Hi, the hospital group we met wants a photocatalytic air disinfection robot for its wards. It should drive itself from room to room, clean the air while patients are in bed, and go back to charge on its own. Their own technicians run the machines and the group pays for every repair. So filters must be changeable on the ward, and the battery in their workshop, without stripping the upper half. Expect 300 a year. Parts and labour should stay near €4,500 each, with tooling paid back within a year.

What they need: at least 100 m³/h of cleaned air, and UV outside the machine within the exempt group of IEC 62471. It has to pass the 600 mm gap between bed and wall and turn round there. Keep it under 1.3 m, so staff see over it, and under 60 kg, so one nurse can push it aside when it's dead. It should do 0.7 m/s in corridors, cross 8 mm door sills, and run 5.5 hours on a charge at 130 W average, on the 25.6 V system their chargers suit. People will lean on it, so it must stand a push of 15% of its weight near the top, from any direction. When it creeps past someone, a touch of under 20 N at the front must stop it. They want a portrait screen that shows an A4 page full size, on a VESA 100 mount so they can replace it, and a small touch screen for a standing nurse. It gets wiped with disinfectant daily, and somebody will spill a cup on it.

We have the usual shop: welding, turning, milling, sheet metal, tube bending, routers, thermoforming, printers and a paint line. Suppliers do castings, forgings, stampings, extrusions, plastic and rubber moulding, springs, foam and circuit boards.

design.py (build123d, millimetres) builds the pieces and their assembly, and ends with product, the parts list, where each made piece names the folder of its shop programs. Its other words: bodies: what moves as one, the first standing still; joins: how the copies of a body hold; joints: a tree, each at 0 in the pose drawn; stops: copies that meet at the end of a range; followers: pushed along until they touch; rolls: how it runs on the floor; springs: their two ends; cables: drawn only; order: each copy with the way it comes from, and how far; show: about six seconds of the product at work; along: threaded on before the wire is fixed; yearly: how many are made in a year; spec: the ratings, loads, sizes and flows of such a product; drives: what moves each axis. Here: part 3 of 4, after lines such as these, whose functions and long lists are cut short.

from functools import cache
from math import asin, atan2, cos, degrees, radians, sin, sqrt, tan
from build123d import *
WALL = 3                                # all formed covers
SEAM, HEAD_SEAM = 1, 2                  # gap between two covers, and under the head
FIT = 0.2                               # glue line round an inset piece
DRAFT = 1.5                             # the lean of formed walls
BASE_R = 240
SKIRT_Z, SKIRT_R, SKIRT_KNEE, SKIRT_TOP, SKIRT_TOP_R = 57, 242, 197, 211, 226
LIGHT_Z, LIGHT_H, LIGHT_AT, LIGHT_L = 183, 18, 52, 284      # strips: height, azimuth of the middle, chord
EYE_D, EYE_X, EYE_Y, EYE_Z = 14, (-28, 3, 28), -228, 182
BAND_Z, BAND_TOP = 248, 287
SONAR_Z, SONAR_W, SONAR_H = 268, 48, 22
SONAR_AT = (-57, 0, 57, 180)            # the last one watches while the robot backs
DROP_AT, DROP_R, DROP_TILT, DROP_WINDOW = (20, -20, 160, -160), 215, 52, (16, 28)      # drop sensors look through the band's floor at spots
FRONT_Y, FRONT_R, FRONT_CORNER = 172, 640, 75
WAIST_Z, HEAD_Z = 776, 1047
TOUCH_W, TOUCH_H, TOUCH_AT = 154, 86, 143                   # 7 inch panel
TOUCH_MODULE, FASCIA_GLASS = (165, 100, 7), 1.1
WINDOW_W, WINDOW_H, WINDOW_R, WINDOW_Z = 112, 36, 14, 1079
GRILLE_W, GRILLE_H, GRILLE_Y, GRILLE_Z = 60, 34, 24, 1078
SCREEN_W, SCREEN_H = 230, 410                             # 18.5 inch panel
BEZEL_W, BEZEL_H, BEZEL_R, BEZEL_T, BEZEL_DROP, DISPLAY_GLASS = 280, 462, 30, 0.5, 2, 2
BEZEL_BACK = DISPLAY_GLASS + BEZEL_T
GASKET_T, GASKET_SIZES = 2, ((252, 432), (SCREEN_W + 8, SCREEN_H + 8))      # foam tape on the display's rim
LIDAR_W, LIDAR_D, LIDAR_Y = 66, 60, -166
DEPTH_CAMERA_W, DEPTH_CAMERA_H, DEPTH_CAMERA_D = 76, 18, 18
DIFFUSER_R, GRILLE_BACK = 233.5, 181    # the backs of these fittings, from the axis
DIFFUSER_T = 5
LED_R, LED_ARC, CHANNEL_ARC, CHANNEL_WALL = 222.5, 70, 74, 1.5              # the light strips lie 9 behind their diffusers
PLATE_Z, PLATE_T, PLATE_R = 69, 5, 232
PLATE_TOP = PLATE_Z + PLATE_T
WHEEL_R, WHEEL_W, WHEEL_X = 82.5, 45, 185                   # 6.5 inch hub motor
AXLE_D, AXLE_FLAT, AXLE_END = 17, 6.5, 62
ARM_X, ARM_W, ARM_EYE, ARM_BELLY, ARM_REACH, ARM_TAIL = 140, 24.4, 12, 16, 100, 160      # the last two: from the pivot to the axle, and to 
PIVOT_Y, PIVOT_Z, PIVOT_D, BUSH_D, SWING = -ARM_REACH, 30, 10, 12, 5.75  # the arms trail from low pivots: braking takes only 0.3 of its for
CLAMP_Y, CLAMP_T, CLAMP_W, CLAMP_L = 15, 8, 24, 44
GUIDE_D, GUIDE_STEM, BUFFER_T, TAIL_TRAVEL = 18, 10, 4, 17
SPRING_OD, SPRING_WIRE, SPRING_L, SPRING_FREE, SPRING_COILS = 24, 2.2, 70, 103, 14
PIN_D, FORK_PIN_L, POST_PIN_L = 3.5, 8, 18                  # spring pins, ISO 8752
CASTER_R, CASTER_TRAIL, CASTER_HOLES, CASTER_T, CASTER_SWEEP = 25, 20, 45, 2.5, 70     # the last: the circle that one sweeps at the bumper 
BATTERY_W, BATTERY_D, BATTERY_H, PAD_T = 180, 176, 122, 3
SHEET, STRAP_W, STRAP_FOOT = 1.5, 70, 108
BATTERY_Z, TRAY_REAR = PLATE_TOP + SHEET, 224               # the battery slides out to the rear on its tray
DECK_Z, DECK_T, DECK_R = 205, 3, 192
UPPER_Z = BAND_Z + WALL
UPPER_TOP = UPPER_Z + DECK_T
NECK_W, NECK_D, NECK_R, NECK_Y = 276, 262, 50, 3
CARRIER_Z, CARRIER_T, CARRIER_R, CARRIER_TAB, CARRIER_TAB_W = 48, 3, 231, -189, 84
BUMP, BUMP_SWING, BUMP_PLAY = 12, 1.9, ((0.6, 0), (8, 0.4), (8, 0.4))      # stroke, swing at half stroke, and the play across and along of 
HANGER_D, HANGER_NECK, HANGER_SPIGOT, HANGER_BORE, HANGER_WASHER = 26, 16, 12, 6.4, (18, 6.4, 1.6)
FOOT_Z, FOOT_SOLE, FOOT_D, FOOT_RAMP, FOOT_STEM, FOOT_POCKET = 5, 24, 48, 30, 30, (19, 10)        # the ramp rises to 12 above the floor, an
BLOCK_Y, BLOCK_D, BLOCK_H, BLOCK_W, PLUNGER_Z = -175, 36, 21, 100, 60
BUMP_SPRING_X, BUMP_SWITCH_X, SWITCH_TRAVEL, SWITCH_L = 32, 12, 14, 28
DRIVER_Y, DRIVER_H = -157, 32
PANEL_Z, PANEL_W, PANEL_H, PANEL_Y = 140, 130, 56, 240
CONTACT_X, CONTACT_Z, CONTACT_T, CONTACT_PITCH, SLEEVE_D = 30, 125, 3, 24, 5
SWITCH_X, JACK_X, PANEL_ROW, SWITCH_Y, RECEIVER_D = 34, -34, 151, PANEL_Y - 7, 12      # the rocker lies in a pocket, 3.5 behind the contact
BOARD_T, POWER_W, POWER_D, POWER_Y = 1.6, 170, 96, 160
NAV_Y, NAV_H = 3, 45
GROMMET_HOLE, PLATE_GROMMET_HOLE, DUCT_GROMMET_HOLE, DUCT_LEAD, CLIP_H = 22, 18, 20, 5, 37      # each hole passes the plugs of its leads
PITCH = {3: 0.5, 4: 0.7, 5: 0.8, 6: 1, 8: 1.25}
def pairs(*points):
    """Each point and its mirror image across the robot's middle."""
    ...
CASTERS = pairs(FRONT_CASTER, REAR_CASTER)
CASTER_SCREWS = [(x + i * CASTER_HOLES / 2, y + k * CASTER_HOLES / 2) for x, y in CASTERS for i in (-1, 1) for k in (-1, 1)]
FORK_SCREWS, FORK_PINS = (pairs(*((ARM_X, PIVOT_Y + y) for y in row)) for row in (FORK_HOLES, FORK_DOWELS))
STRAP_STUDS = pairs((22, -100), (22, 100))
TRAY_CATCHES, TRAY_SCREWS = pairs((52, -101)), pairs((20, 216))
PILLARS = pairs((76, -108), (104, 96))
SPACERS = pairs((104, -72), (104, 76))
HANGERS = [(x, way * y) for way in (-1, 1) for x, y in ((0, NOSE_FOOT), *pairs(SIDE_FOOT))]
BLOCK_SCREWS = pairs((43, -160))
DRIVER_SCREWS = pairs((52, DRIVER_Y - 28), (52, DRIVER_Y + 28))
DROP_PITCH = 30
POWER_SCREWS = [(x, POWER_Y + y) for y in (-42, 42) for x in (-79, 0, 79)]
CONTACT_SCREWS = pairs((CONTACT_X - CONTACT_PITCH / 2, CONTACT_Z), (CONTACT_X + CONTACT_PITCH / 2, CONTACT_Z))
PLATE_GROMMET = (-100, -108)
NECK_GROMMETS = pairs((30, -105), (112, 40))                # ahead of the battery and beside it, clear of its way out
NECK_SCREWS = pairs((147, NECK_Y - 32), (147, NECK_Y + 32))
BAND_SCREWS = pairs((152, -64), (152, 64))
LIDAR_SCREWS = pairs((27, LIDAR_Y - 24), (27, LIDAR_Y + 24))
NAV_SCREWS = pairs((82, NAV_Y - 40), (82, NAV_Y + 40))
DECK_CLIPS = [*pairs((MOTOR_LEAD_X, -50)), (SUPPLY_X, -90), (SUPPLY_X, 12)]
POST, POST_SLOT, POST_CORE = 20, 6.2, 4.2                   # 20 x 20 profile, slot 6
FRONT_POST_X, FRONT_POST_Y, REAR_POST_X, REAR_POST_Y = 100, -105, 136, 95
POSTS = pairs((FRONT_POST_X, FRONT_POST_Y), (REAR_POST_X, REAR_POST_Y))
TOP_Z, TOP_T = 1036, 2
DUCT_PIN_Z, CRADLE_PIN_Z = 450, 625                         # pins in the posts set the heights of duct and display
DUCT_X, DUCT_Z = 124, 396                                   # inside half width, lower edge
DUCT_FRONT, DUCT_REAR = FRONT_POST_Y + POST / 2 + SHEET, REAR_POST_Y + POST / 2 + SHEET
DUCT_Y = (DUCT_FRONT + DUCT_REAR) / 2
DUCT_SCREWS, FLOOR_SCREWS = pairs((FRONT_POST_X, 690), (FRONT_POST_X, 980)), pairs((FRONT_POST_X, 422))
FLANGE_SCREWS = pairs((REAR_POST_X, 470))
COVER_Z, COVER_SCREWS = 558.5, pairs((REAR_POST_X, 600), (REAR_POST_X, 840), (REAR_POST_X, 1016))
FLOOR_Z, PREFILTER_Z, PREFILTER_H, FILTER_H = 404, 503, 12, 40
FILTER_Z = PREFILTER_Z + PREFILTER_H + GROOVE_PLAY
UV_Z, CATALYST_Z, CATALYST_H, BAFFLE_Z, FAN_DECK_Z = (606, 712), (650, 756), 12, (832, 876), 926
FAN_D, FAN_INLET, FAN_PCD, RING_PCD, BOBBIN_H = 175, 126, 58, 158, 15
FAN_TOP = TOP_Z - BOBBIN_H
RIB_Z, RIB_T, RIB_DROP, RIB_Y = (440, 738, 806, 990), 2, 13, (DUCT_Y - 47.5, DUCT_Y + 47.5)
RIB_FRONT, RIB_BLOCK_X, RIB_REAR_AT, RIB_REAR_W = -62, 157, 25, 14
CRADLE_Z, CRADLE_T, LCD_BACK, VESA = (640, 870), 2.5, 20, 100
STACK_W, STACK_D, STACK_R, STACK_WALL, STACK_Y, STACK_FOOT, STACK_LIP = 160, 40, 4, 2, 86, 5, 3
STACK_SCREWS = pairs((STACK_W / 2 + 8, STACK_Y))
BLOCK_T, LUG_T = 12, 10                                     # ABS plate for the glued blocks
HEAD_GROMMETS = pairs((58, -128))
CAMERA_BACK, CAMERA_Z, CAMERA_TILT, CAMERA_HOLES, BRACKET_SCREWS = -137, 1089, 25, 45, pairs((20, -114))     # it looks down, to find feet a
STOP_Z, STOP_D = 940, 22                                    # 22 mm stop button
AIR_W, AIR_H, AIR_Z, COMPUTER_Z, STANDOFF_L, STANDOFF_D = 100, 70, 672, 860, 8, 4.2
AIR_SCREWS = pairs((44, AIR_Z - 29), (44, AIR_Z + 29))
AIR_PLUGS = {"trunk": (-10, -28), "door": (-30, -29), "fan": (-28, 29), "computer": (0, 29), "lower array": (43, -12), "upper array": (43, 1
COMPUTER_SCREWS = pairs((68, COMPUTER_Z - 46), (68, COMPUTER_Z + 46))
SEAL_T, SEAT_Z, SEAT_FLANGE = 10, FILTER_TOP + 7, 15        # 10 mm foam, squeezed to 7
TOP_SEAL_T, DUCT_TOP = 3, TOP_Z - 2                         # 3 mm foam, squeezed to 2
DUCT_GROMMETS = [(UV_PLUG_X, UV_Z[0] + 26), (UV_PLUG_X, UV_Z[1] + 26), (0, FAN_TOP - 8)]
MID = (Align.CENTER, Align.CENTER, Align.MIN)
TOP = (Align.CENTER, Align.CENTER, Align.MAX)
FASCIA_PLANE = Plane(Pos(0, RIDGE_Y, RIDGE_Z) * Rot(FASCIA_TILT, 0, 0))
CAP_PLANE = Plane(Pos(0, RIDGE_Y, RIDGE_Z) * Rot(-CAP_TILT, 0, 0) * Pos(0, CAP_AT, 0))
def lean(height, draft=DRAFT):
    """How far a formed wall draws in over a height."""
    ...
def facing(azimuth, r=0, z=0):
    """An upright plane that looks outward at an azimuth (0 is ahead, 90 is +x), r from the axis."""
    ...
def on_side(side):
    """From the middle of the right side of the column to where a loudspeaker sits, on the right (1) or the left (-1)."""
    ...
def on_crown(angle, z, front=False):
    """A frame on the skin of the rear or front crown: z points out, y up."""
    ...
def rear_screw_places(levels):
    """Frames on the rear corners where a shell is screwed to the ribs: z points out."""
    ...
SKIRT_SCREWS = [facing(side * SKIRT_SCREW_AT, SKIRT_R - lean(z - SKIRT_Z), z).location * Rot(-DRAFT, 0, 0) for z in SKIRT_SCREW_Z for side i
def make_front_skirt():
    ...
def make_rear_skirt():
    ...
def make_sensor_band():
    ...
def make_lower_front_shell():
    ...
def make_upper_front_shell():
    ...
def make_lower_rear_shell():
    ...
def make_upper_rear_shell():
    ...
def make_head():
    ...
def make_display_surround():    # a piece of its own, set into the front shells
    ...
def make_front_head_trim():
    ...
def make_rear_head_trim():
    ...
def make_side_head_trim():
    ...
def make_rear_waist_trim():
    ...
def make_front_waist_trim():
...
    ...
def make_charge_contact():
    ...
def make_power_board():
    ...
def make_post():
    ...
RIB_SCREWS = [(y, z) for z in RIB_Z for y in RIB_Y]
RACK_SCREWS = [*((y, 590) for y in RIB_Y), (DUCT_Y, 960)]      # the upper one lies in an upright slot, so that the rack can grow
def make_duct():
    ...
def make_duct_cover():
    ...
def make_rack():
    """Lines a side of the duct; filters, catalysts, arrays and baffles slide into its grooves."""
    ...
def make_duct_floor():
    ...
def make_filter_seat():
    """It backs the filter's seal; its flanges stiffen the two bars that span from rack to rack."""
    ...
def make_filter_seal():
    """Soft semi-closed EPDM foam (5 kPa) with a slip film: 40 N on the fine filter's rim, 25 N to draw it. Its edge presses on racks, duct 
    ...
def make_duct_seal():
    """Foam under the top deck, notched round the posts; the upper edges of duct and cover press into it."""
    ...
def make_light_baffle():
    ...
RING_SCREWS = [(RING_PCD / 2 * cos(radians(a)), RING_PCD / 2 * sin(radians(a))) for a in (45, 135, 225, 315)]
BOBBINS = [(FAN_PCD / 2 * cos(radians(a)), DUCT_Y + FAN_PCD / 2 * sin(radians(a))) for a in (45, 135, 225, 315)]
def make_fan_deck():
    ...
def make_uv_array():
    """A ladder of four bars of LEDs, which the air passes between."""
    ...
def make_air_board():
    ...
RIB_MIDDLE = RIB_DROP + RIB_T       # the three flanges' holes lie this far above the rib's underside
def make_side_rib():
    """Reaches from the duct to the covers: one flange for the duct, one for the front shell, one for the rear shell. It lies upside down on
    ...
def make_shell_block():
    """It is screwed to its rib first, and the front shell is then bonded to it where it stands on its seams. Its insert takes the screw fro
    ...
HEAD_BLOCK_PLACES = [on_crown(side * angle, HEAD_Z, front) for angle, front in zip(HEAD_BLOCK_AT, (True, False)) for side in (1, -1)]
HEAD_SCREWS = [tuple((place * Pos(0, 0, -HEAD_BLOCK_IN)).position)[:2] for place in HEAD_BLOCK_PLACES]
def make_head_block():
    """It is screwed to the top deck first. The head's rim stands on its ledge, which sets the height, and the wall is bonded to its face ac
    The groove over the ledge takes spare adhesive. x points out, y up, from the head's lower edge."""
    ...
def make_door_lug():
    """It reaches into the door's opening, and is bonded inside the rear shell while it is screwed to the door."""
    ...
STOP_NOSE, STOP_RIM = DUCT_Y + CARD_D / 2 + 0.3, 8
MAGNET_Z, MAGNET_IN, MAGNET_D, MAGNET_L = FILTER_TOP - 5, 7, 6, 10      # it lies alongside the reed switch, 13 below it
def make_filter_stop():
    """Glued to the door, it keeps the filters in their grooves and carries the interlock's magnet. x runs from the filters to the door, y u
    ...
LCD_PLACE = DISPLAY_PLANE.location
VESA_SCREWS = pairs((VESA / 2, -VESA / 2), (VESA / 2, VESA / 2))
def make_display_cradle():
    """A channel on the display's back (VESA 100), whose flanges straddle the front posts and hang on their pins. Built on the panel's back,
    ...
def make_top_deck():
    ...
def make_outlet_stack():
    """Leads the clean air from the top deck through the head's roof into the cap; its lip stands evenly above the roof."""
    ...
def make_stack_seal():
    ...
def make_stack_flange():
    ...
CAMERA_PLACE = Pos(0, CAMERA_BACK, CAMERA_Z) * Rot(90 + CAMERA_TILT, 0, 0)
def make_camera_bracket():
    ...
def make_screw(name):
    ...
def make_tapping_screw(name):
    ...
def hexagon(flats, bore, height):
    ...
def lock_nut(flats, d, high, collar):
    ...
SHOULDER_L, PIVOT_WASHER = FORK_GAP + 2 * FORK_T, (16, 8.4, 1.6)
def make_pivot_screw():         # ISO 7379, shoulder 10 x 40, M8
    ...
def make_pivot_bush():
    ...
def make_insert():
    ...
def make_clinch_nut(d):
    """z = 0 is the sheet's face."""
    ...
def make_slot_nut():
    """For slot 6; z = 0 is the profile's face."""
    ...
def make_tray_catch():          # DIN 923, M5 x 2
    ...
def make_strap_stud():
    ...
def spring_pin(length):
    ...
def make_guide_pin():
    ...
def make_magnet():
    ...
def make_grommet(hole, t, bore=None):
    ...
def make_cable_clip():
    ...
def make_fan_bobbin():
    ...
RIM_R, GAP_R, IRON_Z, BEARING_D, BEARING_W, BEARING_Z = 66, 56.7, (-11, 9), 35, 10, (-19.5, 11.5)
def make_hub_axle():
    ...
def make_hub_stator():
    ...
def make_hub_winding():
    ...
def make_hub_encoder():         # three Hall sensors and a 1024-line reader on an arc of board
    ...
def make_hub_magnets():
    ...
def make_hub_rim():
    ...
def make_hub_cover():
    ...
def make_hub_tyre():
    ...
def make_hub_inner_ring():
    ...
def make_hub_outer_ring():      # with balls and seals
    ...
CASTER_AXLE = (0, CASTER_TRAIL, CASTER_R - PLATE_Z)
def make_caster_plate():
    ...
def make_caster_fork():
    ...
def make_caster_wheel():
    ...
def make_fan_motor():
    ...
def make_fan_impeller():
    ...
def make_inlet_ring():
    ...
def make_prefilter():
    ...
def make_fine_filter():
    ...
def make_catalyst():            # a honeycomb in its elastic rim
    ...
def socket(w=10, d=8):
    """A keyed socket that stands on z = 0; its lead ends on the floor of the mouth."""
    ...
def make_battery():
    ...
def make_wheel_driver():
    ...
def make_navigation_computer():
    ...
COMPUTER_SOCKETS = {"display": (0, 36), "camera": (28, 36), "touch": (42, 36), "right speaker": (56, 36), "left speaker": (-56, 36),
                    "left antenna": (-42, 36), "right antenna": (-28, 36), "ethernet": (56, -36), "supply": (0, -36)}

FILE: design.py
def make_display_computer():
    with BuildPart() as computer:
        with BuildSketch():
            RectangleRounded(146, 102, 3)
            add(holes(3.2, [(x, z - COMPUTER_Z) for x, z in COMPUTER_SCREWS]), mode=Mode.SUBTRACT)
        extrude(amount=BOARD_T)
        with Locations((-20, 0, BOARD_T)):
            Box(42, 42, 3, align=MID)
            with GridLocations(5, 0, 9, 1):
                Box(2, 42, 12, align=MID)
        with Locations((24, 8, BOARD_T), (24, -8, BOARD_T), (46, 0, BOARD_T)):
            Box(14, 11, 1.2, align=MID)
        for x, y in COMPUTER_SOCKETS.values():
            add(Pos(x, y, BOARD_T) * socket())
    return computer.part


LCD_SOCKET, LCD_RIM = (0, 170), BEZEL_BACK + GASKET_T


def make_display():
    """z = 0 is the face of the bezel; the active area lies a little under the module's rim."""
    with BuildPart() as display:
        with Locations((0, 0, -LCD_RIM)):
            Box(*GASKET_SIZES[0], LCD_BACK - LCD_RIM, align=TOP)
            Box(SCREEN_W + 4, SCREEN_H + 4, 0.5, align=TOP, mode=Mode.SUBTRACT)
        with Locations(*(Pos(x, y, -LCD_BACK) * Rot(180, 0, 0) for x, y in VESA_SCREWS)):
            Hole(2, 7)
        add(Pos(*LCD_SOCKET, -LCD_BACK) * Rot(180, 0, 0) * socket(22, 9))
    return display.part


TOUCH_BACK, TOUCH_SOCKET = TOUCH_MODULE[2], (58, 20)


def make_touch_screen():
    """z = 0 is the face of the screen."""
    with BuildPart() as screen:
        Box(*TOUCH_MODULE, align=TOP)
        add(Pos(*TOUCH_SOCKET, -TOUCH_BACK) * Rot(180, 0, 0) * socket(16, 8))
    return screen.part


LIDAR_FOOT = 13


def make_lidar():
    with BuildPart() as lidar:
        with BuildSketch():
            RectangleRounded(LIDAR_W, LIDAR_D, 4)
            add(holes(3.4, [(x, y - LIDAR_Y) for x, y in LIDAR_SCREWS]), mode=Mode.SUBTRACT)
        extrude(amount=LIDAR_FOOT)
        Cylinder(28, BAND_Z - DECK_Z - DECK_T - 3, align=MID)
        fillet(lidar.edges().sort_by(Axis.Z)[-1], 3)
        with Locations((0, LIDAR_D / 2, 8)):
            Box(12, 4, 7)
    return lidar.part


def make_depth_camera():
    """z = 0 is its front; three lenses stand out from it."""
    with BuildPart() as camera:
        with BuildSketch():
            SlotOverall(DEPTH_CAMERA_W, DEPTH_CAMERA_H)
        extrude(amount=-DEPTH_CAMERA_D)
        with Locations(*((x, 0) for x in EYE_X)):
            Cylinder(EYE_D / 2 - FIT, FITTING_WALL - 0.5, align=MID)
        add(Pos(-22, 0, -DEPTH_CAMERA_D) * Rot(180, 0, 0) * socket())
    return camera.part


def make_head_camera():
    """z = 0 is its back."""
    with BuildPart() as camera:
        with BuildSketch():
            SlotOverall(94, 25)
        extrude(amount=25)
        with Locations(*pairs((16, 0, 25), (33, 0, 25))):
            Cylinder(4.5, 1.5, align=MID)
        with Locations(*(Pos(x, 0, 0) * Rot(180, 0, 0) for x in (-CAMERA_HOLES / 2, CAMERA_HOLES / 2))):
            Hole(1.5, 6)
        add(Pos(39, 0, 0) * Rot(180, 0, 0) * socket())
    return camera.part


SONAR_DEEP = 17


def make_sonar():
    """z = 0 is the crown of its oval face."""
    with BuildPart() as sonar:
        with BuildSketch():
            SlotOverall(SONAR_W - FIT, SONAR_H - FIT)
        extrude(amount=-SONAR_DEEP)
        with Locations((0, 0, -BASE_R)):
            Cylinder(BASE_R, SONAR_H, rotation=(90, 0, 0), mode=Mode.INTERSECT)
        with Locations((0, 0, -6.2)):
            Box(SONAR_W + 10, 12, 3, align=TOP)
        add(Pos(0, 0, -SONAR_DEEP) * Rot(180, 0, 0) * socket())
    return sonar.part


DROP_H = 14


def make_drop_sensor():
    with BuildPart() as sensor:
        with BuildSketch():
            SlotOverall(DROP_PITCH + 9, 14)
            add(holes(3.4, pairs((DROP_PITCH / 2, 0))), mode=Mode.SUBTRACT)
        extrude(amount=2)
        Box(20, 14, DROP_H, align=MID)
        Cylinder(5, 2, align=TOP)
        add(Pos(0, 0, DROP_H) * socket())
    return sensor.part


def make_bumper_switch():
    """z = 0 is its front, where the plunger comes out."""
    with BuildPart() as switch:
        Box(12, 18, SWITCH_L, align=TOP)
        Hole(2.1, 9 + SWITCH_TRAVEL)
    return switch.part


SWITCH_FRONT = BLOCK_Y + (BLOCK_D - SWITCH_L) / 2
PLUNGER_OUT = SWITCH_FRONT - CARRIER_TAB


def make_switch_plunger():
    with BuildPart() as plunger:
        with Locations((0, 0, PLUNGER_OUT)):
            Cylinder(2, PLUNGER_OUT + 9, align=TOP)
    return plunger.part


def make_led_strip():
    with BuildPart() as strip:
        with BuildSketch(facing(-LED_ARC / 2 - 90, 0, LIGHT_Z)):
            with Locations((LED_R + 1, 0)):
                Rectangle(2, 10)
        revolve(axis=Axis.Z, revolution_arc=LED_ARC)
    return strip.part


def make_loudspeaker():
    with BuildPart() as speaker:
        with BuildSketch():
            RectangleRounded(42, 28, 8)
        extrude(amount=-4)
        Cylinder(10, 12, align=TOP)
        with BuildSketch():
            RectangleRounded(37, 23, 6)
        extrude(amount=-1.5, mode=Mode.SUBTRACT)
    return speaker.part


def make_antenna():
    with BuildPart() as antenna:
        Box(30, 12, 1, align=MID)
    return antenna.part


def make_main_switch():
    with BuildPart() as switch:
        Box(31, 17, 2, align=MID)
        Box(28, 14, 20, align=TOP)
        with BuildSketch(Plane.XZ):
            Polygon((-12, 2), (12, 2), (12, 6.5), (0, 3.6), (-12, 3), align=None)
        extrude(amount=5.5, both=True)
        with Locations((0, 0, -FITTING_WALL)):      # its catches
            Box(29.6, 6, 2, align=TOP)
    return switch.part


def make_charge_jack():
    with BuildPart() as jack:
        Cylinder(5, 2, align=MID)
        Cylinder(4, 8, align=TOP)
        Cylinder(3.25, 13, align=TOP)
        with Locations((0, 0, 2)):
            Hole(2.8, 9)
    return jack.part


RECEIVER_DEEP = 12


def make_dock_receiver():
    with BuildPart() as receiver:
        Cylinder(RECEIVER_D / 2 + 1, 1.5, align=MID)
        Cylinder(RECEIVER_D / 2, RECEIVER_DEEP, align=TOP)
        with Locations((0, 0, -FITTING_WALL)):      # its catches
            Box(RECEIVER_D + 1.2, 3, 2, align=TOP)
        add(Pos(0, 0, -RECEIVER_DEEP) * Rot(180, 0, 0) * socket(8, 6))
    return receiver.part


STOP_DEEP = 36


def make_stop_button():
    with BuildPart() as button:
        Cylinder(15, 5, align=MID)
        Cylinder(9, 14, align=MID)
        with Locations((0, 0, 12)):
            Cylinder(20, 10, align=MID)
        fillet(button.edges().sort_by(Axis.Z)[-1], 6)
        Cylinder(STOP_D / 2, 14, align=TOP)
        Box(15, 15, STOP_DEEP, align=TOP)
    return button.part


def make_reed_switch():
    with BuildPart() as reed:
        Box(28, 10, 6, align=MID)
    return reed.part


# ---------------------------------------------------------------- places
UP, DOWN, RIGHT, LEFT, REAR, FRONT = (0, 0, 1), (0, 0, -1), (1, 0, 0), (-1, 0, 0), (0, 1, 0), (0, -1, 0)
SIDES = (1, -1)


def aim(point, way):
    """A place whose z points that way."""
    return Plane(point, x_dir=REAR if way[0] else RIGHT, z_dir=way).location


def above(points, z):
    return [Pos(x, y, z) for x, y in points]


def below(points, z):
    return [aim((x, y, z), DOWN) for x, y in points]


def upright(points, y, way):
    return [aim((x, y, z), way) for x, z in points]


def way_of(place):
    return [round(v, 5) for v in Plane(place).z_dir]


ARMS = [Pos(side * ARM_X, 0, 0) * ARM_PLACE for side in SIDES]
PIVOTS = [(side * ARM_X, PIVOT_Y, PIVOT_Z) for side in SIDES]
HUBS = [Rot(0, 0, turn) * Pos(WHEEL_X, 0, WHEEL_R) * Rot(0, -90, 0) for turn in (0, 180)]
DROP_MOUNTS = [Rot(0, 0, azimuth) * Pos(0, -DROP_R, UPPER_Z) for azimuth in DROP_AT]
DROP_PLACES = [mount * DROP_SEAT for mount in DROP_MOUNTS]
SWITCH_PLACES = upright(pairs((BUMP_SWITCH_X, PLUNGER_Z)), SWITCH_FRONT, FRONT)
BUMP_AXES = pairs((BUMP_SPRING_X, PLUNGER_Z))
LIGHT_PLACES = [Rot(0, 0, side * LIGHT_AT) for side in SIDES]
SONAR_PLACES = [facing(azimuth, BASE_R, SONAR_Z).location for azimuth in SONAR_AT]
SPEAKER_PLACES = [on_side(side) * facing(90, GRILLE_BACK, GRILLE_Z).location for side in SIDES]
RIB_PLACES = [Pos(0, 0, z) * Rot(0, turn, 0) for z in RIB_Z for turn in (0, 180)]
LUG_PLACES = [place * Rot(0, 0, 180 * (k < 2)) * Pos(0, 0, -WALL - 0.1 - LUG_T) for k, place in enumerate(DOOR_SCREWS)]
CRADLE_SCREWS = [aim((side * (FRONT_POST_X + POST / 2 + CRADLE_T), FRONT_POST_Y, z), (side, 0, 0)) for z in CRADLE_Z for side in SIDES]

SLOT_NUTS = sorted([*upright(DUCT_SCREWS + FLOOR_SCREWS, DUCT_FRONT - SHEET, REAR), *upright(FLANGE_SCREWS + COVER_SCREWS, DUCT_REAR - SHEET, REAR),
                    *(place * Pos(0, 0, -CRADLE_T) for place in CRADLE_SCREWS)], key=lambda place: place.position.Z)
BOARD_Y = DUCT_FRONT - STANDOFF_L
AIR_PLACE, COMPUTER_PLACE = aim((0, BOARD_Y, AIR_Z), FRONT), aim((0, BOARD_Y, COMPUTER_Z), FRONT)
POWER_Z = PLATE_TOP + STANDOFF_L
TOUCH_PLACE = FASCIA_PLANE.location * Pos(0, -TOUCH_AT, 0)
WINDOW_PLACE = facing(0, FRONT_Y - lean(WINDOW_Z - HEAD_Z), WINDOW_Z).location * Rot(-DRAFT, 0, 0)
STOP_PLACE = on_crown(0, STOP_Z)
ANTENNA_PLACES = [aim((side * STACK_W / 2, STACK_Y, TOP_Z + 56), (side, 0, 0)) for side in SIDES]
TOP_FACE = TOP_Z + TOP_T
SKIRT_LUGS = [place * Plane((0, 0, -WALL - 0.05), x_dir=UP, z_dir=(0, side, 0)).location for place, side in zip(SKIRT_SCREWS, 2 * SIDES)]
RIB_NUTS = [screw * aim((0, 0, -WALL - 0.3 - RIB_T), DOWN) for screw in rear_screw_places(RIB_Z)]
POST_PINS = [place for x, y in POSTS for place in (aim((x, y - 4, DUCT_PIN_Z), REAR), *([aim((x - 4 * x / abs(x), y, CRADLE_PIN_Z), (x / abs(x), 0, 0))] if y < 0 else []))]
DECK_NUTS = below(NECK_SCREWS, DECK_Z) + above(BAND_SCREWS, UPPER_TOP) + below(NAV_SCREWS, UPPER_Z) + below(STACK_SCREWS + BRACKET_SCREWS, TOP_Z)
TRUNK_X, ETHERNET_X = AIR_PLUGS["trunk"][0], COMPUTER_SOCKETS["ethernet"][0]
CLIPS = below(DECK_CLIPS, DECK_Z) + upright([(TRUNK_X, 470), (TRUNK_X, 590), (ETHERNET_X, 470), (ETHERNET_X, 770)], DUCT_FRONT - SHEET, FRONT)

# Screws in the chassis, the posts and the fan's mounts are set with medium thread locker.
SCREWS = {"Caster screw": "ISO7380 M5x8", "Fork screw": "ISO7380 M5x16", "Clamp screw": "ISO4762 M6x20", "Guide screw": "ISO7380 M6x12", "Hanger screw": "ISO4762 M6x60",
          "Block screw": "ISO4762 M4x25", "Tray screw": "ISO7380 M5x8", "Driver screw": "ISO7380 M4x6", "Drop sensor screw": "TAPPING 2.9x9.5", "Board screw": "ISO7380 M3x6",
          "Pillar screw": "ISO7380 M6x16", "Spacer screw": "ISO7380 M6x16", "Lidar screw": "ISO4762 M3x16", "Liner screw": "ISO7380 M4x10", "Contact screw": "ISO10642 M3x16",
          "Band screw": "ISO7380 M4x8", "Post screw": "ISO7380 M5x12", "Computer screw": "ISO7380 M4x8", "Duct screw": "ISO7380 M4x6", "Cover screw": "ISO7380 M4x8", "Floor screw": "ISO7380 M4x8",
          "Rack screw": "TAPPING 4.2x9.5", "Rib screw": "ISO7380 M4x8", "Ring screw": "ISO7380 M3x6", "Fan screw": "ISO7380 M4x6", "Stack screw": "ISO7380 M4x10", "Bracket screw": "ISO7380 M4x6",
          "Camera screw": "ISO7380 M3x6", "Head screw": "ISO7380 M4x10", "Cradle screw": "ISO7380 M4x8", "Display screw": "ISO7380 M4x8", "Front shell screw": "ISO7380 M4x10",
          "Rear shell screw": "ISO7380 M4x8", "Door screw": "ISO7380 M4x10", "Skirt screw": "ISO7380 M4x10"}


def copies(piece, places):
    return [place * piece for place in places]


def screws(name, places):
    size = SCREWS[name]
    return copies(make_tapping_screw(size) if size.startswith("TAPPING") else make_screw(size), places)


if __name__ == "__main__":
    insert, grommet = make_insert(), make_grommet(GROMMET_HOLE, DECK_T)
    assembly = Compound(children=[
        Pos(0, 0, PLATE_Z) * make_base_plate(),  # Base plate-1
        *copies(make_caster_plate(), above(CASTERS, PLATE_Z)),  # Caster plate
        *copies(make_caster_fork(), above(CASTERS, PLATE_Z)),  # Caster fork
        *copies(make_caster_wheel(), [place * aim(CASTER_AXLE, RIGHT) for place in above(CASTERS, PLATE_Z)]),  # Caster wheel
        *screws("Caster screw", below(CASTER_SCREWS, PLATE_Z - CASTER_T)),  # Caster screw
        *copies(make_pivot_fork(), below(pairs((ARM_X, PIVOT_Y)), PLATE_Z)),  # Pivot fork
        *copies(spring_pin(FORK_PIN_L), above(FORK_PINS, PLATE_Z - FORK_PIN_L / 2)),  # Fork pin
        *screws("Fork screw", above(FORK_SCREWS, PLATE_TOP)),  # Fork screw
        *copies(make_swing_arm(), ARMS),  # Swing arm
        *copies(make_pivot_bush(), [aim((x + side * ARM_W / 2, y, z), (side, 0, 0)) for x, y, z in PIVOTS for side in SIDES]),  # Pivot bush
        *copies(make_pivot_screw(), [aim((x + side * SHOULDER_L / 2, y, z), (side, 0, 0)) for (x, y, z), side in zip(PIVOTS, SIDES)]),  # Pivot screw
        *copies(ring(*PIVOT_WASHER), [aim((x - side * SHOULDER_L / 2, y, z), (-side, 0, 0)) for (x, y, z), side in zip(PIVOTS, SIDES)]),  # Pivot washer
        *copies(lock_nut(13, 8, 6.8, 2.4), [aim((x - side * (SHOULDER_L / 2 + PIVOT_WASHER[2]), y, z), (-side, 0, 0)) for (x, y, z), side in zip(PIVOTS, SIDES)]),  # Pivot nut
        *copies(make_axle_clamp(), [arm * Pos(0, 0, AXLE_FLAT) for arm in ARMS]),  # Axle clamp
        *screws("Clamp screw", [arm * Pos(0, side * CLAMP_Y, AXLE_FLAT + CLAMP_T) for arm in ARMS for side in SIDES]),  # Clamp screw
        *copies(make_hub_axle(), HUBS),  # Hub axle
        *copies(make_hub_stator(), HUBS),  # Hub stator
        *copies(make_hub_winding(), HUBS),  # Hub winding
        *copies(make_hub_encoder(), HUBS),  # Hub encoder
        *copies(make_hub_inner_ring(), [hub * Pos(0, 0, z) for hub in HUBS for z in BEARING_Z]),  # Hub bearing inner ring
        *copies(make_hub_outer_ring(), [hub * Pos(0, 0, z) for hub in HUBS for z in BEARING_Z]),  # Hub bearing outer ring
        *copies(make_hub_magnets(), HUBS),  # Hub magnet ring
        *copies(make_hub_rim(), HUBS),  # Hub rim
        *copies(make_hub_cover(), HUBS),  # Hub cover
        *copies(make_hub_tyre(), HUBS),  # Hub tyre
        *copies(make_spring_guide(), GUIDES),  # Spring guide
        *copies(make_arm_buffer(), [guide * Pos(0, 0, z) for z in (0, GUIDE_STEP - BUFFER_T) for guide in GUIDES]),  # Arm buffer
        *copies(make_arm_spring(), [guide * Pos(0, 0, GUIDE_SEAT - SPRING_L) for guide in GUIDES]),  # Arm spring
        *screws("Guide screw", [guide * aim((0, 0, -PLATE_T), DOWN) for guide in GUIDES]),  # Guide screw
        Location() * make_bumper(),  # Bumper-1
        Pos(0, 0, CARRIER_Z) * make_bumper_carrier(),  # Bumper carrier-1
        *copies(make_bumper_hanger(), above(HANGERS, PLATE_Z - HANGER_L)),  # Bumper hanger
        *copies(make_anti_tip_foot(), above(HANGERS, FOOT_Z)),  # Anti tip foot
        *copies(ring(*HANGER_WASHER), below(HANGERS, PLATE_Z - HANGER_L)),  # Hanger washer
        *screws("Hanger screw", below(HANGERS, PLATE_Z - HANGER_L - HANGER_WASHER[2])),  # Hanger screw
        Pos(0, 0, PLATE_Z) * make_bumper_block(),  # Bumper block-1
        *copies(make_guide_pin(), upright(BUMP_AXES, BLOCK_Y + BUMP_PIN_DEEP, FRONT)),  # Guide pin
        *copies(make_bumper_spring(), upright(BUMP_AXES, CARRIER_TAB, REAR)),  # Bumper spring
        *copies(make_bumper_switch(), SWITCH_PLACES),  # Bumper switch
        *copies(make_switch_plunger(), SWITCH_PLACES),  # Switch plunger
        *screws("Block screw", below(BLOCK_SCREWS, PLATE_Z - BLOCK_H)),  # Block screw
        Pos(0, 0, PLATE_TOP) * make_battery_tray(),  # Battery tray-1
        Pos(0, 0, BATTERY_Z) * make_battery(),  # Battery-1
        Pos(0, 0, BATTERY_Z + BATTERY_H) * make_battery_pad(),  # Battery pad-1
        Pos(0, 0, BATTERY_Z) * make_battery_strap(),  # Battery strap-1
        *copies(make_strap_stud(), above(STRAP_STUDS, PLATE_TOP)),  # Strap stud
        *copies(lock_nut(7, 4, 3.2, 1.8), above(STRAP_STUDS, BATTERY_Z + SHEET)),  # Strap nut
        *copies(make_tray_catch(), above(TRAY_CATCHES, PLATE_TOP)),  # Tray catch
        *screws("Tray screw", above(TRAY_SCREWS, BATTERY_Z)),  # Tray screw
        Pos(0, DRIVER_Y, PLATE_TOP) * make_wheel_driver(),  # Wheel driver-1
        *screws("Driver screw", above(DRIVER_SCREWS, PLATE_TOP + 2)),  # Driver screw
        Pos(0, POWER_Y, POWER_Z) * make_power_board(),  # Power board-1
        *screws("Board screw", above(POWER_SCREWS, POWER_Z + BOARD_T) + upright(AIR_SCREWS + COMPUTER_SCREWS, BOARD_Y - BOARD_T, FRONT)),  # Board screw
        Pos(*PLATE_GROMMET, PLATE_Z) * make_grommet(PLATE_GROMMET_HOLE, PLATE_T),  # Plate grommet-1
        *copies(make_pillar(), above(PILLARS, PLATE_TOP)),  # Pillar
        *screws("Pillar screw", below(PILLARS, PLATE_Z) + above(PILLARS, DECK_Z + DECK_T)),  # Pillar screw
        Pos(0, 0, DECK_Z) * make_lower_deck(),  # Lower deck-1
        *copies(make_clinch_nut(4), DECK_NUTS),  # Deck nut
        *copies(make_cable_clip(), CLIPS),  # Cable clip
        *copies(make_deck_spacer(), above(SPACERS, DECK_Z + DECK_T)),  # Deck spacer
        *screws("Spacer screw", below(SPACERS, DECK_Z) + above(SPACERS, UPPER_TOP)),  # Spacer screw
        *copies(grommet, above(NECK_GROMMETS, DECK_Z) + above(NECK_GROMMETS, UPPER_Z)),  # Deck grommet
        Location() * make_front_skirt(),  # Front skirt-1
        Location() * make_rear_skirt(),  # Rear skirt-1
        *copies(make_skirt_lug(), SKIRT_LUGS),  # Skirt lug
        *copies(insert, [place * Pos(0, 0, -WALL - 0.1) for place in SKIRT_SCREWS]),  # Skirt insert
        *screws("Skirt screw", SKIRT_SCREWS),  # Skirt screw
        *copies(make_light_diffuser(), [facing(side * LIGHT_AT, DIFFUSER_R + DIFFUSER_T, LIGHT_Z).location for side in SIDES]),  # Light diffuser
        *copies(make_light_channel(), LIGHT_PLACES),  # Light channel
        *copies(make_led_strip(), LIGHT_PLACES),  # LED strip
        Location() * make_camera_scoop(),  # Camera scoop-1
        EYE_PLACE * Pos(0, 0, -FITTING_WALL) * make_depth_camera(),  # Depth camera-1
        Location() * make_service_panel(),  # Service panel-1
        *copies(make_charge_contact(), upright(pairs((CONTACT_X, CONTACT_Z)), PANEL_Y, REAR)),  # Charge contact
        *screws("Contact screw", upright(CONTACT_SCREWS, PANEL_Y + CONTACT_T, REAR)),  # Contact screw
        *copies(ring(SLEEVE_D, 3.2, FITTING_WALL), upright(CONTACT_SCREWS, PANEL_Y, FRONT)),  # Contact sleeve
        *copies(ring(7, 3.2, 0.5), upright(CONTACT_SCREWS, PANEL_Y - FITTING_WALL, FRONT)),  # Contact washer
        *copies(hexagon(5.5, 3, 2.4), [place * Pos(0, 0, z) for z in (0.5, 2.9) for place in upright(CONTACT_SCREWS, PANEL_Y - FITTING_WALL, FRONT)]),  # Contact nut
        aim((SWITCH_X, SWITCH_Y, PANEL_ROW), REAR) * make_main_switch(),  # Main switch-1
        aim((0, PANEL_Y, PANEL_ROW), REAR) * make_dock_receiver(),  # Dock receiver-1
        aim((JACK_X, PANEL_Y, PANEL_ROW), REAR) * make_charge_jack(),  # Charge jack-1
        aim((JACK_X, PANEL_Y - FITTING_WALL, PANEL_ROW), FRONT) * hexagon(13, 8, 4),  # Jack nut-1
        Pos(0, LIDAR_Y, DECK_Z + DECK_T) * make_lidar(),  # Lidar-1
        *screws("Lidar screw", above(LIDAR_SCREWS, DECK_Z + DECK_T + LIDAR_FOOT)),  # Lidar screw
        *copies(make_slot_liner(), [Pos(0, NECK_Y, SKIRT_TOP) * Rot(0, 0, turn) for turn in (0, 180)]),  # Slot liner
        *screws("Liner screw", above(NECK_SCREWS, SKIRT_TOP + SHEET)),  # Liner screw
        Location() * make_sensor_band(),  # Sensor band-1
        *copies(make_sonar(), SONAR_PLACES),  # Ultrasonic sensor
        *copies(make_drop_mount(), DROP_MOUNTS),  # Drop sensor mount
        *copies(make_drop_sensor(), DROP_PLACES),  # Drop sensor
        *screws("Drop sensor screw", [place * Pos(side * DROP_PITCH / 2, 0, 2) for place in DROP_PLACES for side in SIDES]),  # Drop sensor screw
        Location() * make_band_trim(),  # Band trim-1
        Pos(0, 0, UPPER_Z) * make_upper_deck(),  # Upper deck-1
        *screws("Band screw", below(BAND_SCREWS, BAND_Z)),  # Band screw
        Pos(0, NAV_Y, UPPER_TOP) * make_navigation_computer(),  # Navigation computer-1
        *screws("Computer screw", above(NAV_SCREWS, UPPER_TOP + 2)),  # Computer screw
        *copies(make_post(), above(POSTS, UPPER_TOP)),  # Post
        *screws("Post screw", below(POSTS, UPPER_Z) + above(POSTS, TOP_FACE)),  # Post screw
        *copies(make_slot_nut(), SLOT_NUTS),  # Slot nut
        *copies(spring_pin(POST_PIN_L), POST_PINS),  # Post pin
        Location() * make_duct(),  # Duct-1
        *screws("Duct screw", upright(DUCT_SCREWS, DUCT_FRONT, REAR) + upright(FLANGE_SCREWS, DUCT_REAR, REAR)),  # Duct screw
        *copies(make_rack(), [Plane((side * DUCT_X, DUCT_Y, 0), x_dir=(0, -side, 0), z_dir=(-side, 0, 0)).location for side in SIDES]),  # Rack
        *copies(make_side_rib(), [place * Pos(0, 0, -RIB_MIDDLE) for place in RIB_PLACES]),  # Side rib
        *copies(make_clinch_nut(4), RIB_NUTS),  # Rib nut
        *screws("Rack screw", [aim((side * (DUCT_X + SHEET), y, z), (side, 0, 0)) for y, z in RACK_SCREWS for side in SIDES]),  # Rack screw
        *copies(make_clinch_nut(4), [aim((side * DUCT_X, y, z), (-side, 0, 0)) for y, z in RIB_SCREWS for side in SIDES]),  # Duct nut
        *screws("Rib screw", [aim((side * (DUCT_X + SHEET + RIB_T), y, z), (side, 0, 0)) for y, z in RIB_SCREWS for side in SIDES]),  # Rib screw
        *copies(ring(STANDOFF_D, 3, STANDOFF_L), above(POWER_SCREWS, PLATE_TOP) + upright(AIR_SCREWS + COMPUTER_SCREWS, DUCT_FRONT, FRONT)),  # Standoff
        *copies(make_grommet(DUCT_GROMMET_HOLE, SHEET, DUCT_LEAD), upright(DUCT_GROMMETS, DUCT_FRONT, FRONT)),  # Duct grommet
        AIR_PLACE * make_air_board(),  # Air board-1
        COMPUTER_PLACE * make_display_computer(),  # Display computer-1
        Pos(0, DUCT_Y, FLOOR_Z) * make_duct_floor(),  # Duct floor-1
        *screws("Floor screw", upright(FLOOR_SCREWS, DUCT_FRONT + SHEET, REAR)),  # Floor screw
        Pos(0, DUCT_Y, PREFILTER_Z) * make_prefilter(),  # Prefilter-1
        Pos(0, DUCT_Y, FILTER_Z) * make_fine_filter(),  # Fine filter-1
        *copies(make_uv_array(), [Pos(0, DUCT_Y, z) for z in UV_Z]),  # UV array
        *copies(make_catalyst(), [Pos(0, DUCT_Y, z) for z in CATALYST_Z]),  # Catalyst
        *copies(make_light_baffle(), [Pos(0, DUCT_Y, z) * Rot(0, 0, turn) for z, turn in zip(BAFFLE_Z, (180, 0))]),  # Light baffle
        Pos(0, DUCT_Y, FAN_DECK_Z) * make_fan_deck(),  # Fan deck-1
        Pos(0, DUCT_Y, FAN_DECK_Z + SHEET) * make_inlet_ring(),  # Inlet ring-1
        *copies(make_clinch_nut(3), below([(x, DUCT_Y + y) for x, y in RING_SCREWS], FAN_DECK_Z)),  # Ring nut
        *screws("Ring screw", [Pos(x, DUCT_Y + y, FAN_DECK_Z + SHEET + 1) for x, y in RING_SCREWS]),  # Ring screw
        aim((0, DUCT_REAR + SHEET, 0), FRONT) * make_duct_cover(),  # Duct cover-1
        Pos(0, DUCT_Y, SEAT_Z) * make_filter_seat(),  # Filter seat-1
        Pos(0, DUCT_Y, SEAT_Z - SEAL_T) * make_filter_seal(),  # Filter seal-1
        *screws("Cover screw", upright(COVER_SCREWS, DUCT_REAR + SHEET, REAR)),  # Cover screw
        aim((0, DUCT_REAR + SHEET, COVER_Z + 5), REAR) * make_reed_switch(),  # Door switch-1
        Pos(0, 0, TOP_Z) * make_top_deck(),  # Top deck-1
        Pos(0, DUCT_Y, TOP_Z - TOP_SEAL_T) * make_duct_seal(),  # Duct seal-1
        Pos(0, DUCT_Y, FAN_TOP) * make_fan_motor(),  # Fan motor-1
        Pos(0, DUCT_Y, FAN_TOP) * make_fan_impeller(),  # Fan impeller-1
        *copies(make_fan_bobbin(), above(BOBBINS, FAN_TOP)),  # Fan isolator
        *screws("Fan screw", above(BOBBINS, TOP_FACE)),  # Fan screw
        *copies(make_grommet(GROMMET_HOLE, TOP_T), above(HEAD_GROMMETS, TOP_Z)),  # Head grommet
        Pos(0, 0, TOP_FACE) * make_outlet_stack(),  # Outlet stack-1
        Pos(0, 0, TOP_FACE) * make_stack_flange(),  # Stack flange-1
        Pos(0, 0, TOP_FACE) * make_stack_seal(),  # Stack seal-1
        *copies(make_antenna(), ANTENNA_PLACES),  # Antenna
        Pos(0, 0, TOP_FACE) * make_camera_bracket(),  # Camera bracket-1
        *screws("Stack screw", above(STACK_SCREWS, TOP_FACE + STACK_FOOT)),  # Stack screw
        *screws("Bracket screw", above(BRACKET_SCREWS, TOP_FACE + SHEET)),  # Bracket screw
        CAMERA_PLACE * make_head_camera(),  # Head camera-1
        *screws("Camera screw", [CAMERA_PLACE * place for place in below(pairs((CAMERA_HOLES / 2, 0)), -SHEET)]),  # Camera screw
        Location() * make_head(),  # Head-1
        Pos(0, 0, HEAD_Z - SEAM / 2) * make_front_head_trim(),  # Front head trim-1
        Pos(0, 0, HEAD_Z - SEAM / 2) * make_rear_head_trim(),  # Rear head trim-1
        *copies(make_side_head_trim(), [Pos(0, 0, HEAD_Z - SEAM / 2) * Rot(0, turn, 0) for turn in (0, 180)]),  # Side head trim
        WINDOW_PLACE * make_head_window(),  # Head window-1
        FASCIA_PLANE.offset(FASCIA_GLASS).location * make_fascia(),  # Fascia-1
        FASCIA_PLANE.location * make_fascia_glass(),  # Fascia glass-1
        TOUCH_PLACE * make_touch_screen(),  # Touch screen-1
        CAP_PLANE.location * make_outlet_cap(),  # Outlet cap-1
        *copies(make_speaker_grille(), map(on_side, SIDES)),  # Speaker grille
        *copies(make_loudspeaker(), SPEAKER_PLACES),  # Loudspeaker
        *copies(make_head_block(), [place * Rot(0, -90, 0) for place in HEAD_BLOCK_PLACES]),  # Head block
        *copies(insert, below(HEAD_SCREWS, TOP_FACE)),  # Head insert
        *screws("Head screw", below(HEAD_SCREWS, TOP_Z)),  # Head screw
        Location() * make_display_surround(),  # Display surround-1
        LCD_PLACE * Pos(0, 0, -BEZEL_T) * make_bezel(),  # Bezel-1
        LCD_PLACE * Pos(0, 0, -BEZEL_BACK) * make_display_glass(),  # Display glass-1
        LCD_PLACE * Pos(0, 0, -LCD_RIM) * make_display_gasket(),  # Display gasket-1
        LCD_PLACE * make_display(),  # Display-1
        LCD_PLACE * Pos(0, 0, -LCD_BACK) * make_display_cradle(),  # Display cradle-1
        *screws("Display screw", [LCD_PLACE * place for place in below(VESA_SCREWS, -LCD_BACK - CRADLE_T)]),  # Display screw
        *screws("Cradle screw", CRADLE_SCREWS),  # Cradle screw
        Location() * make_lower_front_shell(),  # Lower front shell-1
        Location() * make_upper_front_shell(),  # Upper front shell-1
        *copies(make_lower_side_trim(), [Rot(0, 0, turn) for turn in (0, 180)]),  # Lower side trim
        *copies(make_upper_side_trim(), [Rot(0, 0, turn) for turn in (0, 180)]),  # Upper side trim
        *copies(make_front_waist_trim(), [Pos(0, 0, WAIST_Z) * Rot(0, turn, 0) for turn in (0, 180)]),  # Front waist trim
        Pos(0, 0, WAIST_Z) * make_rear_waist_trim(),  # Rear waist trim-1
        *copies(make_shell_block(), RIB_PLACES),  # Shell block
        *copies(insert, [place * aim((RIB_BLOCK_X, RIB_FRONT, 0), REAR) for place in RIB_PLACES]),  # Shell insert
        *screws("Front shell screw", [place * aim((RIB_BLOCK_X, RIB_FRONT + RIB_T, 0), REAR) for place in RIB_PLACES]),  # Front shell screw
        Location() * make_lower_rear_shell(),  # Lower rear shell-1
        Location() * make_upper_rear_shell(),  # Upper rear shell-1
        *screws("Rear shell screw", rear_screw_places(RIB_Z)),  # Rear shell screw
        STOP_PLACE * make_stop_button(),  # Stop button-1
        STOP_PLACE * Pos(0, 0, -WALL - 5.25) * hexagon(26, STOP_D, 5),  # Stop button nut-1
        *copies(make_door_lug(), LUG_PLACES),  # Door lug
        *copies(insert, [place * Pos(0, 0, -WALL - 0.1) for place in DOOR_SCREWS]),  # Door insert
        DOOR_PLACE * make_filter_door(),  # Filter door-1
        aim((-BLOCK_T / 2, STOP_NOSE, MAGNET_Z), RIGHT) * make_filter_stop(),  # Filter stop-1
        aim((-MAGNET_L / 2, STOP_NOSE + MAGNET_IN, MAGNET_Z), RIGHT) * make_magnet(),  # Door magnet-1

        *screws("Door screw", DOOR_SCREWS),  # Door screw
    ])


# ---------------------------------------------------------------- the product
def each(name, *span):
    """The names of copies 1 to n, or first to last."""
    first, last = span if len(span) == 2 else (1, span[0])
    return [f"{name}-{k}" for k in range(first, last + 1)]


def made(material, finish, *names):
    return {name: {"folder": name.lower().replace(" ", "_"), "material": material, "finish": finish} for name in names}


def bought(what, finish, grams=None, **more):
    return {"bought": what, "finish": finish, **({"grams": grams} if grams else {}), **more}


def thread(d, start, end, male=False, pitch=None):
    return {"male": male, "d": d, "pitch": pitch or PITCH[d], "from": list(start), "to": list(end)}


def put(names, way=None, travel=40):
    names = [names] if isinstance(names, str) else list(names)
    return {"put": names, **({"from": list(way), "travel": travel} if way else {})}


def group(name, steps, way, travel):
    return [{"group": name, "steps": steps}, put("@" + name, way, travel)]


def one_by_one(name, places, first=1, sign=1, travel=30):
    return [put(f"{name}-{k}", [sign * v for v in way_of(place)], travel) for k, place in enumerate(places, first)]


HUB = "6.5 inch brushless hub motor 24 V 150 W with Hall sensors and 1024-line encoder"
CASTER = "swivel castor 50 mm, polyurethane tread, 40 kg"
FAN = "centrifugal fan 175 mm, backward-curved impeller on an outer-rotor motor, 24 V 40 W"
BUMP_SWITCH = "plunger limit switch 30 V 1 A, 14 mm travel, trips at 2 mm"
HEAD_TRIMS = ["Front head trim-1", "Rear head trim-1", *each("Side head trim", 2)]
TRIMS = ("Band trim", "Front head trim", "Rear head trim", "Side head trim", "Rear waist trim", "Front waist trim", "Lower side trim", "Upper side trim")
WHITE, BLACK, DARK = "#f1f2f0 paint", "black plastic", "dark grey paint"
NAMES = ("right", "left")
CORNERS = ("front right", "front left", "rear right", "rear left")


def hub_fixed(k):
    return [f"Hub axle-{k}", f"Hub stator-{k}", f"Hub winding-{k}", f"Hub encoder-{k}", *each("Hub bearing inner ring", 2 * k - 1, 2 * k)]


def hub_turning(k):
    return [f"Hub rim-{k}", f"Hub magnet ring-{k}", f"Hub cover-{k}", f"Hub tyre-{k}", *each("Hub bearing outer ring", 2 * k - 1, 2 * k)]


pieces = {
    **made("ABS", WHITE, "Front skirt", "Rear skirt", "Sensor band", "Lower front shell", "Upper front shell", "Lower rear shell", "Upper rear shell", "Head", "Display surround"),
    **made("aluminium 5052-H32", WHITE, "Filter door"),
    **made("PET", "#101114 plastic", "Bezel", "Fascia"),
    **made("acrylic", "#101114 plastic", "Head window"),
    **made("resin", WHITE, "Camera scoop", "Outlet cap"),
    **made("resin", "#202124 plastic", "Speaker grille"),
    **made("acrylic", "#ffffff plastic", "Light diffuser"),
    **made("PA12", BLACK, "Service panel", "Bumper block", "Drop sensor mount"),
    **made("ABS", "white plastic", "Light channel"),
    **made("ABS", BLACK, "Outlet stack", "Stack flange"),
    **made("ABS", "light grey plastic", "Shell block", "Head block", "Door lug", "Skirt lug", "Filter stop"),
    **made("rubber EPDM", "black rubber", "Bumper"),
    **made("rubber NR", "black rubber", "Arm buffer"),
    **made("foam", "dark grey foam", "Battery pad", "Filter seal", "Duct seal", "Display gasket"),
    **made("mild steel S235", DARK, "Base plate", "Lower deck", "Upper deck"),
    **made("mild steel S235", "zinc steel", "Axle clamp", "Bumper carrier"),
    **made("steel DC01", "zinc steel", "Side rib", "Top deck", "Camera bracket"),
    **made("steel DC01", DARK, "Battery tray", "Battery strap"),
    **made("free-cutting steel 11SMnPb30", "zinc steel", "Spring guide", "Bumper hanger"),
    **made("spring steel", "blackened steel", "Arm spring", "Bumper spring"),
    **made("aluminium 6061-T6", "aluminium", "Pivot fork", "Swing arm", "Pillar", "Deck spacer"),
    **made("aluminium 6063-T6", "aluminium", "Post"),
    **made("aluminium 5052-H32", "aluminium", "Duct", "Duct cover", "Duct floor", "Filter seat", "Fan deck", "Display cradle"),
    **made("aluminium 5052-H32", "black paint", "Light baffle", "Slot liner"),
    **made("HDPE", BLACK, "Rack"),
    **made("acetal (POM)", BLACK, "Anti tip foot"),
    **made("brass C260", "nickel", "Charge contact"),
    **made("FR4", "green plastic", "Power board", "Air board"),
    **made("FR4", "white plastic", "UV array"),
    **{name: {"bought": size} for name, size in SCREWS.items()},
    **{name: {"bought": "INSERT M4x8"} for name in ("Head insert", "Shell insert", "Door insert", "Skirt insert")},
    "Deck nut": {"bought": "CLINCH M4"}, "Rib nut": {"bought": "CLINCH M4"}, "Duct nut": {"bought": "CLINCH M4"}, "Ring nut": {"bought": "CLINCH M3"},
    "Strap stud": {"bought": "STUD M4x10"}, "Strap nut": {"bought": "ISO10511 M4"}, "Pivot washer": {"bought": "ISO7089 M8"}, "Contact washer": {"bought": "ISO7089 M3"},
    "Pivot nut": {"bought": "ISO7040 M8"}, "Contact nut": {"bought": "ISO4032 M3"}, "Jack nut": {"bought": "ISO4035 M8x1"}, "Standoff": {"bought": "STANDOFF M3x8"},
    "Guide pin": {"bought": "ISO2338 4x45"}, "Door magnet": {"bought": "MAGNET 6x10"}, "Charge jack": {"bought": "JACK 5.5x2.1"},
    "Pivot screw": bought("shoulder screw ISO 7379 10 x 40, M8", "blackened steel", 38, material="steel", threads=[thread(8, (0, 0, -SHOULDER_L), (0, 0, -SHOULDER_L - 13), True)]),
    "Pivot bush": bought("flanged plain bearing 10 x 12 x 10, polymer", "dark grey plastic", 1, material="acetal (POM)"),
    "Hanger washer": bought("large washer ISO 7093 6.4 x 18 x 1.6", "zinc steel", 2.8, material="steel"),
    **{name: bought(f"spring pin ISO 8752 {PIN_D} x {length}", "blackened steel", material="steel") for name, length in (("Fork pin", FORK_PIN_L), ("Post pin", POST_PIN_L))},
    "Tray catch": bought("shoulder screw DIN 923 M5 x 2", "zinc steel", 3.5, material="steel", threads=[thread(5, (0, 0, 0), (0, 0, -7), True)]),
    "Contact sleeve": bought("brass spacer sleeve 5 x 3.2 x 2.5", "brass", material="brass"),
    **{name: bought("PVC T-section seam trim, cut to length", "light grey plastic", material="PVC") for name in TRIMS},
    "Stack seal": bought("self-adhesive foam tape 1.5 x 9", "dark grey foam", material="foam"),
    **{name: bought(f"toughened cover glass {t} mm, cut to outline", "clear", material="glass") for name, t in (("Display glass", DISPLAY_GLASS), ("Fascia glass", FASCIA_GLASS))},
    "Slot nut": bought("T-slot nut M4 for slot 6, with spring ball", "zinc steel", 2.5, material="steel", threads=[thread(4, (0, 0, -0.4), (0, 0, -5.2))]),
    "Fan isolator": bought("rubber bobbin mount 15 x 15, M4 male and female", "black rubber", 7, threads=[thread(4, (0, 0, 0), (0, 0, -5), True), thread(4, (0, 0, BOBBIN_H), (0, 0, BOBBIN_H - 6))]),
    **{name: bought(f"push-in rubber grommet for a {hole} mm hole in {t} mm sheet", "black rubber", material="rubber") for name, hole, t in (
        ("Plate grommet", PLATE_GROMMET_HOLE, PLATE_T), ("Deck grommet", GROMMET_HOLE, DECK_T), ("Head grommet", GROMMET_HOLE, TOP_T))},
    "Duct grommet": bought("split grommet for a 20 mm hole in 1.5 mm sheet, tight on a 5 mm cable", "black rubber", material="rubber"),
    "Cable clip": bought("self-adhesive stand-off cable clip for 5 to 7 mm", "white plastic", 2, material="PA6"),
    "Hub axle": bought(HUB, "steel", 150), "Hub stator": bought(HUB, "blackened steel", 780), "Hub winding": bought(HUB, "copper", 380), "Hub encoder": bought(HUB, "green plastic", 10),
    "Hub bearing inner ring": bought(HUB, "steel", 14), "Hub bearing outer ring": bought(HUB, "steel", 25), "Hub magnet ring": bought(HUB, "nickel", 230),
    "Hub rim": bought(HUB, "aluminium", 390), "Hub cover": bought(HUB, "aluminium", 130), "Hub tyre": bought(HUB, "black rubber", 420),
    "Caster plate": bought(CASTER, "zinc steel", 80), "Caster fork": bought(CASTER, "zinc steel", 65), "Caster wheel": bought(CASTER, "dark grey plastic", 45),
    "Fan motor": bought(FAN, "aluminium", 520, threads=[thread(4, (x, y - DUCT_Y, 0), (x, y - DUCT_Y, -7)) for x, y in BOBBINS]),
    "Fan impeller": bought(FAN, BLACK, 280), "Inlet ring": bought("inlet ring for a 175 mm centrifugal fan", "zinc steel", 110, material="steel"),
    "Prefilter": bought("washable mesh prefilter G3, 231 x 199 x 12 over its tongues, with pull tabs", "grey plastic", 90),
    "Fine filter": bought("pleated electret filter E11, 231 x 199 x 40 over its tongues, with pull tabs", "white plastic", 280),
    "Catalyst": bought("titania-coated ceramic honeycomb in an elastic rim, 231 x 199 x 12", "#e6e0cf plastic", 330),
    "Battery": bought("LiFePO4 battery 25.6 V 30 Ah with protection board, thermistor, charge counter, RS-485 and XT60 sockets", "#24467c plastic", 6800),
    "Wheel driver": bought("dual hub motor servo driver 24 V 2 x 15 A, CAN, with stop inputs and a separate 12 V logic supply", "black paint", 420),
    "Navigation computer": bought("fanless navigation computer 12 V 20 W with inertial sensor, CAN and sensor ports", "dark grey paint", 950),
    "Display computer": bought("Android display board 12 V 10 W with LVDS, amplifier and Wi-Fi", "green plastic", 170),
    "Display": bought("18.5 inch LCD module 12 V 14 W, VESA 100", "#8fd0f2 plastic", 1900, threads=[thread(4, (x, y, -LCD_BACK), (x, y, 7 - LCD_BACK)) for x, y in VESA_SCREWS]),
    "Touch screen": bought("7 inch touch LCD module 5 V 3 W", "#59657c plastic", 210),
    "Lidar": bought("planar time-of-flight lidar 5 V 2.5 W, 25 m", BLACK, 180),
    "Depth camera": bought("short-range depth camera, USB 5 V 2 W", BLACK, 55),
    "Head camera": bought("depth and colour camera, USB 5 V 2.5 W", BLACK, 75, threads=[thread(3, (x, 0, 0), (x, 0, 6)) for x in (-CAMERA_HOLES / 2, CAMERA_HOLES / 2)]),
    "Ultrasonic sensor": bought("ultrasonic ranging module 5 V 0.1 W with oval face", "#4c4e52 plastic", 20),
    "Drop sensor": bought("time-of-flight drop sensor 5 V 0.1 W, 1.2 m, switched output", BLACK, 6),
    "Dock receiver": bought("snap-in infrared dock receiver 5 V 0.05 W", BLACK, 3),
    "Bumper switch": bought(BUMP_SWITCH, BLACK, 7), "Switch plunger": bought(BUMP_SWITCH, "red plastic", 1),
    "LED strip": bought("LED strip 12 V 2 W, white, self-adhesive", "white plastic", 7),
    "Loudspeaker": bought("loudspeaker 42 x 28, 4 ohm 3 W", BLACK, 18), "Antenna": bought("self-adhesive Wi-Fi antenna", BLACK, 1),
    "Main switch": bought("snap-in rocker switch 30 V 30 A", BLACK, 14),
    "Stop button": bought("latching emergency stop button 22 mm, two normally closed contacts, 30 V 5 A", "red plastic", 45, threads=[thread(STOP_D, (0, 0, 0), (0, 0, -14), True, 1)]),
    "Stop button nut": bought("panel nut M22 x 1", BLACK, 3, threads=[thread(STOP_D, (0, 0, 0), (0, 0, 5), False, 1)]),
    "Door switch": bought("self-adhesive reed switch 30 V 0.5 A", "white plastic", 4),
}

bodies = {"frame": [], "bumper": ["Bumper-1", "Bumper carrier-1"], "impeller": ["Fan impeller-1"]}
joints = [{"name": "bumper", "type": "turn-slide", "on": "frame", "moves": "bumper", "at": [0, HANGERS[0][1], CARRIER_Z], "axis": REAR, "about": UP,
           "range": {"slide": [0, BUMP], "turn": [-BUMP_SWING, BUMP_SWING]}, "after": {"bumper.slide": BUMP / 2}},
          {"name": "fan", "type": "hinge", "on": "frame", "moves": "impeller", "at": [0, DUCT_Y, FAN_TOP], "axis": UP}]
# the bumper's stroke ends on the nose hanger, and its swing where a side hanger meets the end of its window
stops = [{"joint": "bumper.slide", "at": end, "between": ["Bumper carrier-1", "Bumper hanger-1"]} for end in (0, BUMP)]
drives = [{"joint": "fan", "by": ["Fan motor-1", "Fan impeller-1"], "rated": 0.12, "peak": 0.2, "speed": 15000}]
springs, followers = [], []
for k, (name, side) in enumerate(zip(NAMES, SIDES), 1):
    arm, wheel, plunger = f"{name} arm", f"{name} wheel", f"{name} plunger"
    bodies[arm] = [f"Swing arm-{k}", f"Axle clamp-{k}", *each("Clamp screw", 2 * k - 1, 2 * k), *each("Pivot bush", 2 * k - 1, 2 * k), *hub_fixed(k)]
    bodies[wheel], bodies[plunger] = hub_turning(k), [f"Switch plunger-{k}"]
    joints += [{"name": f"{name} swing", "type": "hinge", "on": "frame", "moves": arm, "at": PIVOTS[k - 1], "axis": RIGHT, "range": [-SWING, SWING]},
               {"name": wheel, "type": "hinge", "on": arm, "moves": wheel, "at": [side * WHEEL_X, 0, WHEEL_R], "axis": RIGHT},
               {"name": plunger, "type": "slide", "on": "frame", "moves": plunger, "at": [side * BUMP_SWITCH_X, CARRIER_TAB, PLUNGER_Z], "axis": REAR, "range": [0, SWITCH_TRAVEL]}]
    stops += [{"joint": f"{name} swing", "at": end, "between": [f"Swing arm-{k}", f"Arm buffer-{buffer}"]} for end, buffer in ((-SWING, k), (SWING, k + 2))]
    followers.append({"joint": plunger, "between": [f"Switch plunger-{k}", "Bumper carrier-1"], "toward": -1})
    drives.append({"joint": wheel, "by": [f"Hub stator-{k}", f"Hub magnet ring-{k}"], "rated": 5, "peak": 12, "speed": 560})
    low, high = (list((GUIDES[k - 1] * Pos(0, 0, z)).position) for z in (GUIDE_SEAT - SPRING_L, GUIDE_SEAT))
    springs += [{"copy": f"Arm spring-{k}", "from": [arm, low], "to": ["frame", high]},
                {"copy": f"Bumper spring-{k}", "from": ["bumper", [side * BUMP_SPRING_X, CARRIER_TAB, PLUNGER_Z]], "to": ["frame", [side * BUMP_SPRING_X, BLOCK_Y + BUMP_SEAT, PLUNGER_Z]]}]
for k, (name, (x, y)) in enumerate(zip(CORNERS, CASTERS), 1):
    bodies[f"{name} swivel"], bodies[f"{name} caster"] = [f"Caster fork-{k}"], [f"Caster wheel-{k}"]
    joints += [{"name": f"{name} swivel", "type": "hinge", "on": "frame", "moves": f"{name} swivel", "at": [x, y, PLATE_Z - 8], "axis": UP},
               {"name": f"{name} caster", "type": "hinge", "on": f"{name} swivel", "moves": f"{name} caster", "at": [x, y + CASTER_TRAIL, CASTER_R], "axis": RIGHT}]

POST_PIN_POSTS = [1, 1, 2, 2, 3, 4]
